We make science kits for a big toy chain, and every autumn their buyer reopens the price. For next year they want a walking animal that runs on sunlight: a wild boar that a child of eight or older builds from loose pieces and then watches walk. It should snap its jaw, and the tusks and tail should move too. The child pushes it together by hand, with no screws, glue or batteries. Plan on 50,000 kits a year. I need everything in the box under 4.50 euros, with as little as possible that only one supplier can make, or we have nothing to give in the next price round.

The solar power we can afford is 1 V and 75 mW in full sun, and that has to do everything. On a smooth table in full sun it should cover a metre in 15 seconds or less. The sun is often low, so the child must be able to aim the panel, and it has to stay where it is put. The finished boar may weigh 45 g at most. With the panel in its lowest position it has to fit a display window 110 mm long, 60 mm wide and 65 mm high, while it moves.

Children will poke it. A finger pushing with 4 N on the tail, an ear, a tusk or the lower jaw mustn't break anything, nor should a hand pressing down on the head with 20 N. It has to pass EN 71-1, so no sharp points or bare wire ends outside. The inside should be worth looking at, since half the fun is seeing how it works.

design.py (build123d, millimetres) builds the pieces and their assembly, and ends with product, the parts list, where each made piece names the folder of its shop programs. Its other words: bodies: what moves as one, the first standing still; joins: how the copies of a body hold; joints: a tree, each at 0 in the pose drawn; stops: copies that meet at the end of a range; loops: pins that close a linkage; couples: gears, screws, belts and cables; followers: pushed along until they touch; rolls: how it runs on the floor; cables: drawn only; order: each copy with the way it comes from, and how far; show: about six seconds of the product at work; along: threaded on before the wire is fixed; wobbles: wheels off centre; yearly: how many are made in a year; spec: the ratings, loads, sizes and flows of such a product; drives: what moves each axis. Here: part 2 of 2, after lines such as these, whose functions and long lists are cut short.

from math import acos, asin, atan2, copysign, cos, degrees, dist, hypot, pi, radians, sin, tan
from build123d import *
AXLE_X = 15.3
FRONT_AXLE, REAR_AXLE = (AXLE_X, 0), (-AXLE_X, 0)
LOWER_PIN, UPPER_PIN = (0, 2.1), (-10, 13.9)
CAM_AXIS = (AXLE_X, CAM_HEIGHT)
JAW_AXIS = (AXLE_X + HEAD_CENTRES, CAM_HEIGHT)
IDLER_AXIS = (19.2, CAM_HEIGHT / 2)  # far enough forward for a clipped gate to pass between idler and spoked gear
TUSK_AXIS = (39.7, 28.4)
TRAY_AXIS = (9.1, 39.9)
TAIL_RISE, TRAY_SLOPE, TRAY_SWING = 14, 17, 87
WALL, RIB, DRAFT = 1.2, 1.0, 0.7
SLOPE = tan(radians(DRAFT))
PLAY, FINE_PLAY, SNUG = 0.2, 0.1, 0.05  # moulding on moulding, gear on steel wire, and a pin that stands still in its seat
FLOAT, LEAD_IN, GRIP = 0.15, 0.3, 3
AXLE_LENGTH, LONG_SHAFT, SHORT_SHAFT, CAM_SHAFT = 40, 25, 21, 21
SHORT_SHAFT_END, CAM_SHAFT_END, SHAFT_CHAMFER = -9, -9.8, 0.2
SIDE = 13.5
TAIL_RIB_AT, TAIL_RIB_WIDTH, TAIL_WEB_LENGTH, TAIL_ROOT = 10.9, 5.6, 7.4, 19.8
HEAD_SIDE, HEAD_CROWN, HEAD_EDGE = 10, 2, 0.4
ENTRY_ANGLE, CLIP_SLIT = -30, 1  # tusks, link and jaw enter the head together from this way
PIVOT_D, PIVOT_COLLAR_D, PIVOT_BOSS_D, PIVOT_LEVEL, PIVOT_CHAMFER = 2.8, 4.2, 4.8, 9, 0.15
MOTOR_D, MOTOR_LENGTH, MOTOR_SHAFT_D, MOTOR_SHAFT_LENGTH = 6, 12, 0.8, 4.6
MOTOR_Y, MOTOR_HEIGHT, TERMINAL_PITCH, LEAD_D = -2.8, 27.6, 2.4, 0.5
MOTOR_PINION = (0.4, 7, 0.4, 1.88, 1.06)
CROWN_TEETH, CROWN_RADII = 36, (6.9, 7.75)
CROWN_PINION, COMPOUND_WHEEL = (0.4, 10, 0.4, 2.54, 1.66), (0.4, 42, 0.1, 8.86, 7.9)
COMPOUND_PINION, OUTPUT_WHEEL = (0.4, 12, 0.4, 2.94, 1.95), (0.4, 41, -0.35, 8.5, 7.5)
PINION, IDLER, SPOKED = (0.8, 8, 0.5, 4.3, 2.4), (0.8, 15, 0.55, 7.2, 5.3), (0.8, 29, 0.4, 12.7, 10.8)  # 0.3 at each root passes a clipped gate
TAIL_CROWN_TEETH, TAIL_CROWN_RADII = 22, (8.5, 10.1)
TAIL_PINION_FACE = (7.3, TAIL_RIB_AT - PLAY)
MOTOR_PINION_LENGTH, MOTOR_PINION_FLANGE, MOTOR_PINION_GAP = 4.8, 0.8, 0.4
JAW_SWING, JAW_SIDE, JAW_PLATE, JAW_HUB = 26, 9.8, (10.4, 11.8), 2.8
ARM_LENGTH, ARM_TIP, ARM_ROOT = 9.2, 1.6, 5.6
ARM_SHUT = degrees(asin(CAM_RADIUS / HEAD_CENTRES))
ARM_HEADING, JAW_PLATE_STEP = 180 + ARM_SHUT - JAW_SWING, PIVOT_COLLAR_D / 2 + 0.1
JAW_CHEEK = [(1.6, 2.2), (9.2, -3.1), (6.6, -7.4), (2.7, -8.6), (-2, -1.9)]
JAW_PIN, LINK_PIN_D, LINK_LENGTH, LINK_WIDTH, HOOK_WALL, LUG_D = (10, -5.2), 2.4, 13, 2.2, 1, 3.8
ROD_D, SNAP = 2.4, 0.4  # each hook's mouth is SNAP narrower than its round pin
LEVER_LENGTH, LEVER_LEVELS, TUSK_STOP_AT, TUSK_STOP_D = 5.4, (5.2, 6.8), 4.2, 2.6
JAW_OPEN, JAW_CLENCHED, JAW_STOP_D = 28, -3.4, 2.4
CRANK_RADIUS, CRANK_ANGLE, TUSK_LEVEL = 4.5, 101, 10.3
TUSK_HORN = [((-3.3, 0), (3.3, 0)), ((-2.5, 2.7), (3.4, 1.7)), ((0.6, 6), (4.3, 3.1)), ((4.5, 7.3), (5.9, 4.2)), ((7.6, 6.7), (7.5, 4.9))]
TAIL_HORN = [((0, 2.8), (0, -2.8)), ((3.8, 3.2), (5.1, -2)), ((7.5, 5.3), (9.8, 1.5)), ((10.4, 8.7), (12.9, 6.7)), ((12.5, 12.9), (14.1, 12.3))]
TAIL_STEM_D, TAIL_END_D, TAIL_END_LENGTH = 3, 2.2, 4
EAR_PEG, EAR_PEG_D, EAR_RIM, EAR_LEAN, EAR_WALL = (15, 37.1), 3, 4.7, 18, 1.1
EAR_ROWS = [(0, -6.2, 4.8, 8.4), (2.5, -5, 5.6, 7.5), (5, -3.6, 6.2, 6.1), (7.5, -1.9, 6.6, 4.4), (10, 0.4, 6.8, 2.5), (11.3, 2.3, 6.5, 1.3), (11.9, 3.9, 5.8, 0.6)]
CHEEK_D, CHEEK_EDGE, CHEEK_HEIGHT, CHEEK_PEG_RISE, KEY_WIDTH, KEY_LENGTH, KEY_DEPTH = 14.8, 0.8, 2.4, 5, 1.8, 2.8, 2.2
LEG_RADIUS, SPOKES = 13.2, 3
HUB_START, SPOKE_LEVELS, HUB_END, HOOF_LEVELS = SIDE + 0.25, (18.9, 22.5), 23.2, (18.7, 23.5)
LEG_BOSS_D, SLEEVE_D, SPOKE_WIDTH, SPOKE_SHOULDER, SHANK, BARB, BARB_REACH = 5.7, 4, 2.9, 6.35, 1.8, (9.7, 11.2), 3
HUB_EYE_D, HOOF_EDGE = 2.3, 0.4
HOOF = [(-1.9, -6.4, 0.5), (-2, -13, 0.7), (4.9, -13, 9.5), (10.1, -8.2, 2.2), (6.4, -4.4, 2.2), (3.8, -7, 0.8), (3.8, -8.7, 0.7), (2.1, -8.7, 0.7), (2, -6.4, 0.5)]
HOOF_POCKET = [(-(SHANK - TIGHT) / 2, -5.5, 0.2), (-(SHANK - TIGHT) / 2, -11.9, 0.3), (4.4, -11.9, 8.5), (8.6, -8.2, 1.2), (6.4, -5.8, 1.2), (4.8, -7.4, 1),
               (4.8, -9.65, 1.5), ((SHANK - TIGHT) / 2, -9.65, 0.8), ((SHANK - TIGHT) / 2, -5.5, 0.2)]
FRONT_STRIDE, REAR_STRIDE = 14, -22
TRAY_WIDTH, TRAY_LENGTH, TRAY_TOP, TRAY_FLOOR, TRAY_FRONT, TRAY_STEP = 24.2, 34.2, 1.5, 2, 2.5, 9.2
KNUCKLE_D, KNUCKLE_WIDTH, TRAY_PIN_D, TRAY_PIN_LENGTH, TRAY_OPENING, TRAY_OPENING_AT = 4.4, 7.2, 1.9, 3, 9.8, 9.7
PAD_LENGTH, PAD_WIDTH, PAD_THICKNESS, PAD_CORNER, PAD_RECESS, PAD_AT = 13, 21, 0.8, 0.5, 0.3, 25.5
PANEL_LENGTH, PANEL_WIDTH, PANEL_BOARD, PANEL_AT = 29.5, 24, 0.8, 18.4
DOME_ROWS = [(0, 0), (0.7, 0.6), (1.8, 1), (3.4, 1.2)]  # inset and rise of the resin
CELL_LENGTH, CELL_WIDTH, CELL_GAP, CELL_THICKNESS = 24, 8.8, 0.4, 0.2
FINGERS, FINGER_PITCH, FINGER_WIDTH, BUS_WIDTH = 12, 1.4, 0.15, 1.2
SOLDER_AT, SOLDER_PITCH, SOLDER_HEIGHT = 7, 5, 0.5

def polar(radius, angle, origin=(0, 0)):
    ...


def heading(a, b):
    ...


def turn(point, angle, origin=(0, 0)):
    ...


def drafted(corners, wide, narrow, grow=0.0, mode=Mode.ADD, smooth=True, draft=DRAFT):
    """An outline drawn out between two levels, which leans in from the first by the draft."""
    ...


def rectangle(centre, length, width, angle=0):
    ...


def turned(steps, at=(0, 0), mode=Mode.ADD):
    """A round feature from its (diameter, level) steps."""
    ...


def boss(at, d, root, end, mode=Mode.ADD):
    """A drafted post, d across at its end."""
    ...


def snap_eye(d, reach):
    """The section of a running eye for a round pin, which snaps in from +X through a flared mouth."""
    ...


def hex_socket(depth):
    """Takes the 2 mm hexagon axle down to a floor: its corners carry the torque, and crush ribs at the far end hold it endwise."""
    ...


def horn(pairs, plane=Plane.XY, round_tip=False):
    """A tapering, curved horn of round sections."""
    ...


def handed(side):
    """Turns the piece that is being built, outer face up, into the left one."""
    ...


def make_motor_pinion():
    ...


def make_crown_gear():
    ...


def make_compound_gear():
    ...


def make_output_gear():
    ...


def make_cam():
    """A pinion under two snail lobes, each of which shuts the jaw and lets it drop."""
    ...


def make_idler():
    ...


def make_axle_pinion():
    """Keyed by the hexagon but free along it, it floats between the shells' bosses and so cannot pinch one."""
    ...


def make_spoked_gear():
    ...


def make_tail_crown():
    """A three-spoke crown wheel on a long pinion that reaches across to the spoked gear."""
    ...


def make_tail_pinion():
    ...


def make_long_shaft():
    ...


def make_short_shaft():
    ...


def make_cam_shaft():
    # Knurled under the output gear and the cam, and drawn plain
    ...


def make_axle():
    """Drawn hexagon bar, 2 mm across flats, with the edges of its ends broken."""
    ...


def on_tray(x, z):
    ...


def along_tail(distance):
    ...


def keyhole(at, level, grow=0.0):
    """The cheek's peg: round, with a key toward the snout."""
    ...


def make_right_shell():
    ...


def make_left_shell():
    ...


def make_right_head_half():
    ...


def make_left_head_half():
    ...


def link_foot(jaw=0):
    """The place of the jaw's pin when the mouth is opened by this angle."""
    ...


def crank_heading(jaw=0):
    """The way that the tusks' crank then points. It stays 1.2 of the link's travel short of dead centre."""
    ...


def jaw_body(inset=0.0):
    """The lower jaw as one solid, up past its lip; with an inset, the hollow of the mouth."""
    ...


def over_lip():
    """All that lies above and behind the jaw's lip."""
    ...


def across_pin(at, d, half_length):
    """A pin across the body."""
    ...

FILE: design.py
def jaw_plate(way):
    """A side plate of the jaw; the left one ends in the arm that the cam presses down."""
    inner, outer, low = *JAW_PLATE, JAW_CHEEK[3][1]
    with BuildPart() as part:
        # The inner face is drafted downward behind the pivot and upward before it
        for start, end, lean in ((-ARM_LENGTH, JAW_PLATE_STEP, SLOPE), (JAW_PLATE_STEP, JAW_CHEEK[1][0], -SLOPE)):
            section = [(inner, JAW_HUB), (inner, 0), (inner - lean * low, low), (outer + SLOPE * low, low), (outer, 0), (outer, JAW_HUB)]
            with BuildSketch(Plane.YZ.offset(start)):
                Polygon(*[(way * y, z) for y, z in section], align=None)
            extrude(amount=end - start, dir=(1, 0, 0))
        with BuildSketch(Plane.XZ):
            Circle(JAW_HUB)
            Polygon(*JAW_CHEEK[::-1], align=None)
            if way > 0:
                Polygon(*[turn(p, ARM_HEADING) for p in ((0, 0), (ARM_LENGTH, 0), (ARM_LENGTH - PLAY, ARM_TIP), (0, ARM_ROOT))], align=None)
        extrude(amount=SIDE, both=True, mode=Mode.INTERSECT)
        for d, level in ((PIVOT_COLLAR_D, HEAD_SIDE + FLOAT), (PIVOT_D, PIVOT_LEVEL)):
            with BuildSketch(Plane.XZ.offset(-way * level)):
                Circle(d / 2)
            extrude(amount=way * (level - inner - LEAD_IN))
        chamfer(part.edges().sort_by(Axis.Y)[0 if way > 0 else -1], PIVOT_CHAMFER)
    return part.part


def make_jaw():
    gap = LINK_WIDTH / 2 + PLAY
    with BuildPart() as part:
        add(jaw_body())
        add(jaw_body(WALL), mode=Mode.SUBTRACT)
        for way in (-1, 1):
            with BuildSketch(Plane.XZ.offset(way * (JAW_SIDE - WALL / 2))):
                Polygon(*JAW_CHEEK, align=None)
            extrude(amount=way * (JAW_PLATE[0] - JAW_SIDE + WALL / 2 + PLAY))
        add(over_lip(), mode=Mode.SUBTRACT)
        add([jaw_plate(way) for way in (-1, 1)])
        # The link's pin between two lugs, over a window in the floor
        for way in (-1, 1):
            with BuildSketch(Plane.XZ.offset(way * gap)):
                with Locations(JAW_PIN):
                    Circle(LUG_D / 2)
                Polygon(*[(JAW_PIN[0] + dx, z) for dx, z in ((-LUG_D / 2, -10.3), (LUG_D / 2, -9), (LUG_D / 2, JAW_PIN[1]), (-LUG_D / 2, JAW_PIN[1]))], align=None)
            extrude(amount=way * WALL)
        drafted(rectangle((JAW_PIN[0], 0), LUG_D + 0.4, 2 * gap), -12, JAW_PIN[1], mode=Mode.SUBTRACT, smooth=False, draft=0)
        across_pin(JAW_PIN, LINK_PIN_D, gap + WALL / 2)
    return part.part


def make_jaw_link():
    """Two hooks, open toward the snout, which snap over the jaw's pin and the tusks' crank pin."""
    with BuildPart() as part:
        with BuildSketch():
            with Locations((LINK_LENGTH / 2, 0)):
                SlotCenterToCenter(LINK_LENGTH, LINK_PIN_D + PLAY + 2 * HOOK_WALL)
            with Locations((0, 0), (LINK_LENGTH, 0)):
                add(snap_eye(LINK_PIN_D, HOOK_WALL), rotation=-90, mode=Mode.SUBTRACT)
        extrude(amount=LINK_WIDTH / 2, both=True)
    return part.part


def make_tusk_bar():
    """Two tusks on a round rod, with a crank in the middle and a stop lever beside each bearing."""
    gap, crank = LINK_WIDTH / 2 + PLAY, polar(CRANK_RADIUS, CRANK_ANGLE)
    with BuildPart() as part:
        horn(TUSK_HORN, Plane(origin=(0, TUSK_LEVEL, 0)), round_tip=True)
        with BuildSketch(Plane.XZ.offset(-gap)):
            Circle(ROD_D / 2)
        extrude(amount=gap - TUSK_LEVEL)
        with BuildSketch(Plane.XZ.offset(-gap)):
            SlotCenterPoint((crank[0] / 2, crank[1] / 2), crank, LUG_D)
        extrude(amount=-WALL)
        drafted(rectangle((0, sum(LEVER_LEVELS) / 2), ROD_D, LEVER_LEVELS[1] - LEVER_LEVELS[0]), 0, LEVER_LENGTH, smooth=False)
        mirror(about=Plane.XZ)
        across_pin(crank, LINK_PIN_D, gap)
    return part.part


# ---------------------------------------------------------------- tail, ears, cheeks

def make_tail():
    stem = TAIL_ROOT - TAIL_PINION_FACE[1]
    with BuildPart() as part:
        horn(TAIL_HORN, round_tip=True)
        with BuildSketch():
            Polygon((0, 0), (0, TAIL_STEM_D / 2), (-stem, TAIL_STEM_D / 2), (-stem, TAIL_END_D / 2), (-stem - TAIL_END_LENGTH + LEAD_IN, TAIL_END_D / 2),
                    (-stem - TAIL_END_LENGTH, TAIL_END_D / 2 - LEAD_IN), (-stem - TAIL_END_LENGTH, 0), align=None)
        revolve(axis=Axis.X)
    return part.part


def ear_body(inset=0.0):
    """The ear as one solid of half-oval sections behind its rim; with an inset, its hollow."""
    sections = []
    for height, low, high, depth in EAR_ROWS[:-2] if inset else EAR_ROWS:
        low, high, depth, rim = low + 1.2 * inset, high - inset, depth - 1.2 * inset, -EAR_RIM
        with BuildSketch(Plane.XZ.offset(-height)) as section:
            with BuildLine():
                Bezier((low, rim), (low + 0.03 * (high - low), rim + depth * 4 / 3), (high - 0.03 * (high - low), rim + depth * 4 / 3), (high, rim))
                Line((high, rim), (low, rim))
            make_face()
        sections.append(section.sketch)
    return loft(sections, mode=Mode.PRIVATE)


def ear(side):
    with BuildPart() as hollow:
        add(ear_body(EAR_WALL))
        with Locations((0, WALL, -EAR_PEG_D / 2 - 0.5)):
            Box(4 * EAR_RIM, 2 * WALL, 2 * EAR_RIM, align=(Align.CENTER, Align.MAX, Align.MIN), mode=Mode.SUBTRACT)
    with BuildPart() as part:
        add(ear_body())
        add(hollow.part, mode=Mode.SUBTRACT)
        with BuildSketch(Plane.XZ):
            Circle(EAR_PEG_D / 2)
        extrude(amount=GRIP)
        chamfer(part.edges().group_by(Axis.Y)[0], LEAD_IN)
        if side == "right":
            mirror(about=Plane.XZ, mode=Mode.REPLACE)
    return part.part


def make_right_ear():
    return ear("right")


def make_left_ear():
    return ear("left")


def cheek(side):
    radius = CHEEK_D / 2
    with BuildPart() as part:
        with BuildSketch(Plane.XZ):
            with BuildLine():
                Bezier((radius, 0), (radius, CHEEK_EDGE * 1.6), (radius / 2, CHEEK_HEIGHT), (0, CHEEK_HEIGHT))
                Polyline((0, CHEEK_HEIGHT), (0, CHEEK_HEIGHT - 1.4), (radius / 3, CHEEK_HEIGHT - 1.5), (radius / 2 - 0.4, 0), (radius, 0))
            make_face()
        revolve(axis=Axis.Z)
        extrude(keyhole((0, CHEEK_PEG_RISE), 0), -KEY_DEPTH)
        chamfer(part.edges().group_by(Axis.Z)[0], LEAD_IN)
        handed(side)
    return part.part


def make_right_cheek():
    return cheek("right")


def make_left_cheek():
    return cheek("left")


# ---------------------------------------------------------------- wheel-legs

def hub(side):
    """Pushed home, the axle stands on the floor of the hexagon and leaves the sleeve clear of the shell."""
    depth = AXLE_LENGTH / 2 - HUB_START
    inner, outer, end = (level - HUB_START for level in (*SPOKE_LEVELS, HUB_END))
    spoke = [(-SPOKE_WIDTH / 2, -1), (-SPOKE_WIDTH / 2, -SPOKE_SHOULDER), (-SHANK / 2, -SPOKE_SHOULDER), (-SHANK / 2, -BARB[1]), (BARB_REACH, -BARB[1]),
             (BARB_REACH, -BARB[0]), (SHANK / 2, -BARB[0]), (SHANK / 2, -SPOKE_SHOULDER), (SPOKE_WIDTH / 2, -SPOKE_SHOULDER), (SPOKE_WIDTH / 2, -1)]
    with BuildPart() as part:
        turned([(SLEEVE_D, 0), (SLEEVE_D + 0.15, inner), (LEG_BOSS_D + 0.12, inner), (LEG_BOSS_D, end - LEAD_IN), (LEG_BOSS_D - 2 * LEAD_IN, end)])
        arm = drafted(spoke, inner, outer, smooth=False, mode=Mode.PRIVATE)
        with PolarLocations(0, SPOKES):
            add(arm)
        hex_socket(depth)
        boss((0, 0), HUB_EYE_D, end, depth + WALL, Mode.SUBTRACT)
        handed(side)
    return part.part


def make_right_hub():
    return hub("right")


def make_left_hub():
    return hub("left")


def hoof(side):
    """Hollow toward the body; it is pushed sideways onto the barbed end of a spoke."""
    inner, outer, start, floor = (level - HUB_START for level in (*HOOF_LEVELS, *SPOKE_LEVELS))
    with BuildPart() as part:
        drafted(HOOF, inner, outer)
        fillet(part.faces().sort_by(Axis.Z)[-1].edges(), HOOF_EDGE)
        drafted(HOOF_POCKET, inner, floor, grow=(start - inner) * SLOPE, mode=Mode.SUBTRACT)
        handed(side)
    return part.part


def make_right_hoof():
    return hoof("right")


def make_left_hoof():
    return hoof("left")


# ---------------------------------------------------------------- tray, panel and motor

def make_tray():
    radius, wall_top = KNUCKLE_D / 2, TRAY_TOP + 0.7
    with BuildPart() as part:
        with BuildSketch(Plane.XZ):
            Polygon((-TRAY_LENGTH, 0), (-TRAY_STEP - TRAY_FLOOR - 0.6, 0), (-TRAY_STEP - 0.6, -TRAY_FLOOR), (-TRAY_FRONT - TRAY_FLOOR + WALL, -TRAY_FLOOR),
                    (-TRAY_FRONT, -WALL), (-TRAY_FRONT, wall_top), (-TRAY_FRONT - RIB, wall_top), (-TRAY_FRONT - 1.8, 0), (-TRAY_STEP, 0),
                    (-TRAY_STEP - WALL, TRAY_TOP), (-TRAY_LENGTH, TRAY_TOP), align=None)
        extrude(amount=TRAY_WIDTH / 2, both=True)
        with BuildSketch(Plane.XZ):
            Circle(radius)
            with Locations((0, radius)):
                Rectangle(TRAY_FRONT + RIB / 2, radius + WALL, align=(Align.MAX, Align.MAX))
        extrude(amount=KNUCKLE_WIDTH / 2, both=True)
        across_pin((0, 0), TRAY_PIN_D, KNUCKLE_WIDTH / 2 + TRAY_PIN_LENGTH)
        chamfer([e for e in part.edges().filter_by(GeomType.CIRCLE) if abs(e.arc_center.Y) > KNUCKLE_WIDTH / 2 + 1], LEAD_IN)
        for way in (-1, 1):
            drafted(rectangle((-0.6, way * (KNUCKLE_WIDTH - RIB) / 4), 3, (KNUCKLE_WIDTH - 3 * RIB) / 2), -radius, radius - WALL - PLAY, mode=Mode.SUBTRACT, smooth=False)
        drafted(rectangle((-TRAY_OPENING_AT, 0), TRAY_OPENING, TRAY_OPENING), TRAY_TOP, -TRAY_FLOOR, mode=Mode.SUBTRACT, smooth=False)
        drafted(rectangle((-PAD_AT, 0), PAD_LENGTH + 0.6, PAD_WIDTH + 0.6), TRAY_TOP, TRAY_TOP - PAD_RECESS, mode=Mode.SUBTRACT, smooth=False)
    return part.part


def make_foam_pad():
    with BuildPart() as part:
        with BuildSketch():
            RectangleRounded(PAD_LENGTH, PAD_WIDTH, PAD_CORNER)
        extrude(amount=PAD_THICKNESS)
    return part.part


def make_solar_panel():
    """The bought panel's board: two cells in series above, each with lengthwise contact fingers and a bus bar at the hinge end; two solder points below."""
    with BuildPart() as part:
        with BuildSketch():
            RectangleRounded(PANEL_LENGTH, PANEL_WIDTH, PAD_CORNER)
        extrude(amount=PANEL_BOARD)
        with BuildSketch(Plane.XY.offset(PANEL_BOARD)):
            with GridLocations(0, CELL_WIDTH + CELL_GAP, 1, 2):
                Rectangle(CELL_LENGTH, CELL_WIDTH)
            with GridLocations(0, FINGER_PITCH, 1, FINGERS):
                Rectangle(CELL_LENGTH - 2 * CELL_GAP, FINGER_WIDTH, mode=Mode.SUBTRACT)
            with Locations((CELL_LENGTH / 2 - CELL_GAP - BUS_WIDTH / 2, 0)), GridLocations(0, CELL_WIDTH + CELL_GAP, 1, 2):
                Rectangle(BUS_WIDTH, CELL_WIDTH - CELL_GAP, mode=Mode.SUBTRACT)
        extrude(amount=CELL_THICKNESS)
        with Locations(*[(PANEL_AT - SOLDER_AT, way * SOLDER_PITCH / 2, 0) for way in (-1, 1)]):
            Cylinder(1, SOLDER_HEIGHT, align=(Align.CENTER, Align.CENTER, Align.MAX))
    return part.part


def make_panel_resin():
    """The clear dome that is poured over the cells."""
    with BuildPart() as part:
        for inset, rise in DOME_ROWS:
            with BuildSketch(Plane.XY.offset(PANEL_BOARD + rise)):
                RectangleRounded(PANEL_LENGTH - 2 * inset, PANEL_WIDTH - 2 * inset, PAD_CORNER + inset / 2)
        loft()
        with Locations((0, 0, PANEL_BOARD)):
            Box(CELL_LENGTH, 2 * CELL_WIDTH + CELL_GAP, 2 * CELL_THICKNESS, mode=Mode.SUBTRACT)
    return part.part


def make_motor():
    """The can of a 6 x 12 coreless motor; its shaft points up from z = 0."""
    with BuildPart() as part:
        turned([(MOTOR_D - 0.4, -MOTOR_LENGTH), (MOTOR_D, 0.2 - MOTOR_LENGTH), (MOTOR_D, -0.2), (MOTOR_D - 0.4, 0), (2, 0), (2, 0.2)])
        turned([(MOTOR_SHAFT_D + 0.04, 1.9 - MOTOR_LENGTH), (MOTOR_SHAFT_D + 0.04, 0.2)], mode=Mode.SUBTRACT)
    return part.part


def make_motor_shaft():
    with BuildPart() as part:
        turned([(MOTOR_SHAFT_D, 2 - MOTOR_LENGTH), (MOTOR_SHAFT_D, MOTOR_SHAFT_LENGTH - 0.1), (MOTOR_SHAFT_D - 0.2, MOTOR_SHAFT_LENGTH)])
    return part.part



def meshed(phase, driver, follower, at, to):
    """The angle of the gear at `to`, so that it takes the teeth of the gear at `at`."""
    line = -heading(at, to)
    return line + 180 + 180 / follower[1] - (phase - line) * driver[1] / follower[1]


FRONT_PHASE, PINION_STEP = FRONT_STRIDE, 360 / PINION[1]
SPOKED_PHASE = meshed(FRONT_PHASE, PINION, SPOKED, FRONT_AXLE, LOWER_PIN)
REAR_PHASE = meshed(SPOKED_PHASE, SPOKED, PINION, LOWER_PIN, REAR_AXLE)
REAR_LEG = REAR_PHASE + 15 * round((REAR_STRIDE - REAR_PHASE) / 15)  # eight teeth and six flats give steps of 15 degrees
REAR_PHASE += PINION_STEP * next(k for k in range(4) if round(REAR_PHASE + PINION_STEP * k - REAR_LEG) % 60 == 0)
TAIL_CROWN_PHASE = meshed(SPOKED_PHASE, SPOKED, PINION, LOWER_PIN, UPPER_PIN) + 3 * PINION_STEP
TAIL_PINION_PHASE = PINION_STEP / 2 + (TAIL_CROWN_PHASE - 180 - TAIL_RISE) * TAIL_CROWN_TEETH / PINION[1]
TAIL_PINION_PHASE += PINION_STEP * round((90 - TAIL_PINION_PHASE) / PINION_STEP)
IDLER_PHASE = meshed(FRONT_PHASE, PINION, IDLER, FRONT_AXLE, IDLER_AXIS)
CAM_PHASE = meshed(IDLER_PHASE, IDLER, PINION, IDLER_AXIS, CAM_AXIS)
LOBE_OFFSET = 90 - ARM_SHUT - CAM_PHASE
COMPOUND_PHASE = meshed(0, OUTPUT_WHEEL, COMPOUND_PINION, CAM_AXIS, JAW_AXIS)
CROWN_PHASE = meshed(COMPOUND_PHASE, COMPOUND_WHEEL, CROWN_PINION, JAW_AXIS, CAM_AXIS)
MOTOR_PHASE = 180 / MOTOR_PINION[1] + (CROWN_PHASE + 90) * CROWN_TEETH / MOTOR_PINION[1]
LINK_FOOT, CRANK_HEADING = link_foot(), crank_heading()
LINK_HEAD = polar(CRANK_RADIUS, CRANK_HEADING, TUSK_AXIS)
LINK_HEADING = heading(LINK_FOOT, LINK_HEAD)


def spot(at, y=0):
    return [at[0], y, at[1] + LEG_RADIUS]


def across(at, angle=0, y=0):
    """Places a gear or shaft with its Z along +y."""
    return Pos(*spot(at, y)) * Rot(0, angle, 0) * Rot(-90, 0, 0)


def flank(at=(0, 0), angle=0, y=0):
    """Places a piece that is drawn as seen from the right."""
    return Pos(*spot(at, y)) * Rot(0, angle, 0) * Rot(90, 0, 0)


def crossing(origin, outward, angle):
    """Places a pinion that rolls on a crown, with its Z pointing out from the crown's centre and its X toward the crown's teeth."""
    return Plane(origin=origin, x_dir=(0, -1, 0), z_dir=outward).location * Rot(0, 0, angle)


TAIL_WAY = [-cos(radians(TAIL_RISE)), 0, sin(radians(TAIL_RISE))]
TAIL_PINION_PLACE = crossing(spot(along_tail(TAIL_PINION_FACE[0])), TAIL_WAY, TAIL_PINION_PHASE)
MOTOR_PLACE = crossing(spot((AXLE_X, MOTOR_HEIGHT), MOTOR_Y), (0, 0, 1), MOTOR_PHASE) * Rot(180, 0, 0)
TRAY_PLACE = Pos(*spot(TRAY_AXIS)) * Rot(0, -TRAY_SLOPE, 0)
PAD_LEVEL = TRAY_TOP - PAD_RECESS
PANEL_PLACE = TRAY_PLACE * Pos(-PANEL_AT, 0, PAD_LEVEL + PAD_THICKNESS)

if __name__ == "__main__":
    legs = ((FRONT_AXLE, FRONT_STRIDE), (REAR_AXLE, REAR_LEG))
    right_hub, left_hub, right_hoof, left_hoof = make_right_hub(), make_left_hub(), make_right_hoof(), make_left_hoof()
    axle, axle_pinion, long_shaft = make_axle(), make_axle_pinion(), make_long_shaft()
    assembly = Compound(children=[
        flank() * make_right_shell(),  # Right shell-1
        flank() * make_left_shell(),  # Left shell-1
        flank() * make_right_head_half(),  # Right head half-1
        flank() * make_left_head_half(),  # Left head half-1
        Pos(*spot(JAW_AXIS)) * Rot(0, -JAW_SWING, 0) * make_jaw(),  # Jaw-1
        flank(LINK_FOOT, -LINK_HEADING) * make_jaw_link(),  # Jaw link-1
        Pos(*spot(TUSK_AXIS)) * Rot(0, CRANK_ANGLE - CRANK_HEADING, 0) * make_tusk_bar(),  # Tusk bar-1
        Pos(*spot(EAR_PEG, -SIDE)) * Rot(0, EAR_LEAN - 90, 0) * make_right_ear(),  # Right ear-1
        Pos(*spot(EAR_PEG, SIDE)) * Rot(0, EAR_LEAN - 90, 0) * make_left_ear(),  # Left ear-1
        flank(JAW_AXIS, y=-SIDE) * make_right_cheek(),  # Right cheek-1
        flank(JAW_AXIS, y=SIDE) * make_left_cheek(),  # Left cheek-1
        TAIL_PINION_PLACE * Pos(0, 0, TAIL_ROOT - TAIL_PINION_FACE[0]) * Rot(0, -90, 0) * Rot(-90, 0, 0) * make_tail(),  # Tail-1
        TAIL_PINION_PLACE * make_tail_pinion(),  # Tail pinion-1
        TRAY_PLACE * make_tray(),  # Tray-1
        TRAY_PLACE * Pos(-PAD_AT, 0, PAD_LEVEL) * make_foam_pad(),  # Foam pad-1
        PANEL_PLACE * make_solar_panel(),  # Solar panel-1
        PANEL_PLACE * make_panel_resin(),  # Panel resin-1
        MOTOR_PLACE * make_motor(),  # Motor-1
        MOTOR_PLACE * make_motor_shaft(),  # Motor shaft-1
        MOTOR_PLACE * Pos(0, 0, MOTOR_PINION_GAP) * make_motor_pinion(),  # Motor pinion-1
        across(CAM_AXIS, CROWN_PHASE) * make_crown_gear(),  # Crown gear-1
        across(JAW_AXIS, COMPOUND_PHASE) * make_compound_gear(),  # Compound gear-1
        across(CAM_AXIS) * make_output_gear(),  # Output gear-1
        across(CAM_AXIS, y=CAM_SHAFT_END) * make_cam_shaft(),  # Cam shaft-1
        across(CAM_AXIS, CAM_PHASE) * make_cam(),  # Cam-1
        across(IDLER_AXIS, y=SHORT_SHAFT_END) * make_short_shaft(),  # Short shaft-1
        across(IDLER_AXIS, IDLER_PHASE) * make_idler(),  # Idler-1
        across(LOWER_PIN, SPOKED_PHASE) * make_spoked_gear(),  # Spoked gear-1
        across(UPPER_PIN, TAIL_CROWN_PHASE) * make_tail_crown(),  # Tail crown-1
        *[across(at, y=-LONG_SHAFT / 2) * long_shaft for at in (LOWER_PIN, UPPER_PIN)],  # Long shaft
        *[across(at, angle, -AXLE_LENGTH / 2) * axle for at, angle in legs],  # Axle
        *[across(at, angle) * axle_pinion for at, angle in ((FRONT_AXLE, FRONT_PHASE), (REAR_AXLE, REAR_PHASE))],  # Axle pinion
        *[flank(at, angle, -HUB_START) * right_hub for at, angle in legs],  # Right hub
        *[flank(at, angle, HUB_START) * left_hub for at, angle in legs],  # Left hub
        *[flank(at, angle + 360 * k / SPOKES, -HUB_START) * right_hoof for at, angle in legs for k in range(SPOKES)],  # Right hoof
        *[flank(at, angle + 360 * k / SPOKES, HUB_START) * left_hoof for at, angle in legs for k in range(SPOKES)],  # Left hoof
    ])

GREEN, BROWN, ORANGE = "#a6cf2a plastic", "#5e2f27 plastic", "#f7b008 plastic"
ABS, ACETAL, STEEL = "ABS", "acetal (POM)", "mild steel S235"
MADE = {
    (ABS, GREEN): ["Right shell", "Left shell", "Tray", "Axle pinion"],
    (ABS, BROWN): ["Right head half", "Left head half", "Jaw", "Jaw link", "Tail", "Right ear", "Left ear", "Right cheek", "Left cheek", "Right hub", "Left hub"],
    (ACETAL, ORANGE): ["Tusk bar", "Cam", "Idler", "Spoked gear", "Tail crown", "Tail pinion", "Right hoof", "Left hoof"],
    (ACETAL, "yellow plastic"): ["Motor pinion"],
    (ACETAL, "red plastic"): ["Crown gear"],
    (ACETAL, "orange plastic"): ["Compound gear"],
    (ACETAL, "blue plastic"): ["Output gear"],
    (STEEL, "nickel"): ["Axle", "Long shaft", "Short shaft", "Cam shaft"],
    ("foam", "dark grey foam"): ["Foam pad"],
}
SIDES, LEGS = ("Right", "Left"), ((1, "front legs"), (2, "rear legs"))
ACROSS = LEFT = [0, 1, 0]
RIGHT = [0, -1, 0]


def toward(angle, length=1):
    x, z = polar(length, angle)
    return [x, 0, z]


TRAY_UP, HOOK_HEADING = toward(TRAY_SLOPE + 90), LINK_HEADING - 90


def hooves(side, axle):
    return [f"{side} hoof-{SPOKES * (axle - 1) + k + 1}" for k in range(SPOKES)]


def hinge(name, place, **more):
    return {"name": name, "type": "hinge", "on": "body", "moves": name, "at": spot(place), "axis": ACROSS, **more}


def geared(follows, drive, ratio, *between):
    return {"follows": follows, "drive": drive, "ratio": ratio, "between": list(between)}


def put(*copies, way=None, travel=30):
    return {"put": list(copies), **({"from": way, "travel": travel} if way else {})}


def lead(finish, way):
    """From a solder point under the panel, through the tray, in a loop that is slack for the tray's whole swing, up beside the motor and into its end cap."""
    y, top = MOTOR_Y + MOTOR_D / 2 + 1.8 + way * 0.5, MOTOR_HEIGHT + MOTOR_LENGTH
    solder = on_tray(-SOLDER_AT, PAD_LEVEL + PAD_THICKNESS - SOLDER_HEIGHT)
    return {"d": LEAD_D, "finish": finish, "through": [
        ["tray", spot(solder, way * SOLDER_PITCH / 2), [-v for v in TRAY_UP]],
        ["tray", spot(on_tray(-11.5, -2.6), y), toward(225)],
        ["body", spot((-0.5, 30.2), y), [1, 0, 0]],  # the loop hangs free and rises with the tray
        ["body", spot((7.5, 33.4), y), toward(20)],
        ["body", spot((12.6 + way * 0.4, 38), y), [0.2, 0, 1]],
        ["body", spot((AXLE_X + way * TERMINAL_PITCH / 2, top), MOTOR_Y + 1), [0, -0.3, -1]]]}


MOTOR, PANEL = "coreless DC motor 6 x 12, 1.2 V, 10000 rpm, with leads", "solar panel 29.5 x 24, 1 V 75 mA, resin covered"
product = {
    "name": "Solar walking boar kit",
    "yearly": 50000,
    "pieces": {
        **{name: {"folder": name.lower().replace(" ", "_"), "material": material, "finish": finish} for (material, finish), names in MADE.items() for name in names},
        "Solar panel": {"bought": PANEL, "finish": "#06060f plastic", "material": "FR4", "grams": 1.3},
        "Panel resin": {"bought": PANEL, "finish": "#0a0a22 clear", "material": "epoxy", "grams": 0.7},
        "Motor": {"bought": MOTOR, "finish": "nickel", "material": "steel", "grams": 1.3},
        "Motor shaft": {"bought": MOTOR, "finish": "steel", "material": "steel", "grams": 0.05},
    },
    "bodies": {
        "body": ["Right shell-1"],
        "tray": ["Tray-1", "Foam pad-1", "Solar panel-1", "Panel resin-1"],
        "rotor": ["Motor shaft-1", "Motor pinion-1"],
        "crown gear": ["Crown gear-1"],
        "compound gear": ["Compound gear-1"],
        "cam shaft": ["Cam shaft-1", "Output gear-1", "Cam-1"],
        "idler": ["Idler-1"],
        **{name: [f"{piece}-{n}" for piece in ("Axle", "Axle pinion", "Right hub", "Left hub")] + hooves("Right", n) + hooves("Left", n) for n, name in LEGS},
        "spoked gear": ["Spoked gear-1"],
        "tail crown": ["Tail crown-1"],
        "tail": ["Tail-1", "Tail pinion-1"],
        "jaw": ["Jaw-1"],
        "link": ["Jaw link-1"],
        "tusks": ["Tusk bar-1"],
    },
    "joins": [
        ["Right head half-1", "Left head half-1", "press"],
        ["Right shell-1", "Left shell-1", "press"],
        *[[f"{side} {piece}-1", f"{side} shell-1", "press"] for side in SIDES for piece in ("head half", "ear", "cheek")],
        ["Motor-1", "Right head half-1", "press"],
        ["Motor shaft-1", "Motor pinion-1", "press"],
        ["Cam shaft-1", "Output gear-1", "press"],
        ["Cam shaft-1", "Cam-1", "press"],
        ["Tail-1", "Tail pinion-1", "press"],
        *[[f"Axle-{n}", f"{side} hub-{n}", "press"] for n in (1, 2) for side in SIDES],
        *[[f"{side} hub-{n}", shoe, "press"] for n in (1, 2) for side in SIDES for shoe in hooves(side, n)],
        *[[copy, other, "snap"] for copy in ("Jaw-1", "Tusk bar-1") for other in ("Jaw link-1", "Right head half-1", "Left head half-1")],
        ["Foam pad-1", "Tray-1", "glue"],  # the pad is self-adhesive on both faces
        ["Solar panel-1", "Foam pad-1", "glue"],
        ["Panel resin-1", "Solar panel-1", "glue"],  # poured on by the panel's maker
    ],

    "joints": [
        hinge("front legs", FRONT_AXLE),
        hinge("rear legs", REAR_AXLE),
        hinge("spoked gear", LOWER_PIN),
        hinge("tail crown", UPPER_PIN),
        hinge("tail", along_tail(TAIL_ROOT - 4), axis=TAIL_WAY),
        hinge("idler", IDLER_AXIS),
        hinge("cam shaft", CAM_AXIS),
        hinge("compound gear", JAW_AXIS),
        hinge("crown gear", CAM_AXIS),
        hinge("rotor", (AXLE_X, MOTOR_HEIGHT), at=spot((AXLE_X, MOTOR_HEIGHT), MOTOR_Y), axis=[0, 0, 1]),
        hinge("jaw", JAW_AXIS, range=[JAW_CLENCHED, JAW_OPEN]),
        hinge("link", LINK_FOOT, on="jaw"),
        hinge("tusks", TUSK_AXIS),
        hinge("tray", TRAY_AXIS, range=[0, TRAY_SWING], holds_by=["Tray-1", "Right head half-1"]),
    ],
    "stops": [
        {"joint": "tray", "at": 0, "between": ["Tray-1", "Right shell-1"]},
        {"joint": "tray", "at": TRAY_SWING, "between": ["Tray-1", "Right head half-1"]},
        {"joint": "jaw", "at": JAW_OPEN, "between": ["Jaw-1", "Right shell-1"]},
        {"joint": "jaw", "at": JAW_CLENCHED, "between": ["Jaw-1", "Right head half-1"]},
    ],
    "loops": [{"between": ["link", "tusks"], "at": spot(LINK_HEAD), "axis": ACROSS}],
    "couples": [
        geared("idler", "front legs", -PINION[1] / IDLER[1], "Idler-1", "Axle pinion-1"),
        geared("cam shaft", "idler", -IDLER[1] / PINION[1], "Cam-1", "Idler-1"),
        geared("compound gear", "cam shaft", -OUTPUT_WHEEL[1] / COMPOUND_PINION[1], "Compound gear-1", "Output gear-1"),
        geared("crown gear", "compound gear", -COMPOUND_WHEEL[1] / CROWN_PINION[1], "Crown gear-1", "Compound gear-1"),
        geared("rotor", "crown gear", CROWN_TEETH / MOTOR_PINION[1], "Motor pinion-1", "Crown gear-1"),
        geared("spoked gear", "front legs", -PINION[1] / SPOKED[1], "Spoked gear-1", "Axle pinion-1"),
        geared("rear legs", "spoked gear", -SPOKED[1] / PINION[1], "Axle pinion-2", "Spoked gear-1"),
        geared("tail crown", "spoked gear", -SPOKED[1] / PINION[1], "Tail crown-1", "Spoked gear-1"),
        geared("tail", "tail crown", TAIL_CROWN_TEETH / PINION[1], "Tail pinion-1", "Tail crown-1"),
    ],
    "followers": [{"joint": "jaw", "between": ["Jaw-1", "Cam-1"], "toward": 1}],
    # 63 mA over the no-load current give 0.07 mN m; through 73.8 : 1 at 58 % that is 3 mN m.
    # The highest step asks for 1.9 with the legs set to their arrows, and for 2.5 if they are fitted in step.
    # The motor turns the rotor, and the gears take that to the legs; the couples are listed backward from the legs
    "drives": [{"joint": "front legs", "by": ["Motor-1", "Motor shaft-1"], "rated": 0.002, "peak": 0.003, "speed": 500}],
    "rolls": {"along": [1, 0, 0], "wheels": [[name, *hooves("Right", n), *hooves("Left", n)] for n, name in LEGS], "driven_by": "front legs", "wobbles": True},
    # One rail: the panel gives 1 V and 75 mA straight to the motor by a red and a black lead. There is no switch or board; shade stops it.
    "cables": [lead("red rubber", 1), lead("black rubber", -1)],
    # Panel and motor come wired together, so the motor is fed through the tray before the panel is stuck down; here they are two groups
    "order": [
        {"group": "motor", "steps": [put("Motor-1", "Motor shaft-1"), put("Motor pinion-1", way=[0, 0, -1], travel=8)]},
        {"group": "panel", "steps": [put("Tray-1"), put("Foam pad-1", way=TRAY_UP, travel=5), put("Solar panel-1", "Panel resin-1", way=TRAY_UP, travel=5)]},
        {"group": "output", "steps": [put("Cam shaft-1"), put("Output gear-1", way=RIGHT, travel=20)]},
        *[{"group": f"{side} leg {n}", "steps": [put(f"{side} hub-{n}"), put(*hooves(side, n), way=way, travel=8)] + [put(f"Axle-{n}", way=LEFT, travel=12)] * (side == "Right")}
          for side, way in zip(SIDES, (RIGHT, LEFT)) for n in (1, 2)],
        {"group": "tail", "steps": [put("Tail-1"), put("Tail pinion-1", way=[-v for v in TAIL_WAY], travel=8)]},
        {"group": "mouth", "steps": [
            put("Jaw link-1"), put("Tusk bar-1", way=toward(HOOK_HEADING), travel=15), {"put": ["Jaw-1"], "path": [toward(HOOK_HEADING, 3.5), toward(-45, 30)]}]},
        # The right side stays open side up until the left shell shuts everything in
        {"group": "right side", "steps": [
            put("Right shell-1"), put("Right ear-1", way=RIGHT, travel=8), *[put(f"@Right leg {n}", way=RIGHT, travel=45) for n in (1, 2)],
            put("Axle pinion-1", "Axle pinion-2", way=LEFT)]},
        put("Right head half-1"),
        *[put(copy, way=LEFT) for copy in ("Crown gear-1", "Short shaft-1", "@motor", "@panel", "Compound gear-1", "@output", "Left head half-1", "Idler-1", "Cam-1")],
        {"put": ["@mouth"], "path": [toward(ENTRY_ANGLE, 6), toward(-45, 35)]},
        put("@right side", way=RIGHT, travel=45),
        put("Long shaft-1", "Long shaft-2", way=LEFT, travel=40),
        put("Tail crown-1", way=LEFT, travel=35),
        put("Spoked gear-1", way=LEFT),
        put("@tail", way=LEFT),
        put("Left shell-1", way=LEFT),
        *[put(f"@Left leg {n}", way=LEFT, travel=15) for n in (1, 2)],
        put("Left ear-1", "Left cheek-1", way=LEFT, travel=8),
        put("Right cheek-1", way=RIGHT, travel=8),
    ],
    "show": [{"move": {"tray": 30}, "seconds": 1}, {"move": {"front legs": 1080}, "seconds": 5, "steady": True}],
    "spec": {
        "size": [90.4, 47, 56.9],
        "grams": 34,
        "volts": 1,
        "watts": 0.075,
        "loads": [*[{"on": copy, "newtons": 4, "way": way} for copy, way in (("Tail-1", LEFT), ("Right ear-1", [0, 0, -1]), ("Tusk bar-1", [0, 0, -1]), ("Jaw-1", [0, 0, -1]))],
                  {"on": "Right head half-1", "newtons": 20, "way": [0, 0, -1]}],
    },
}
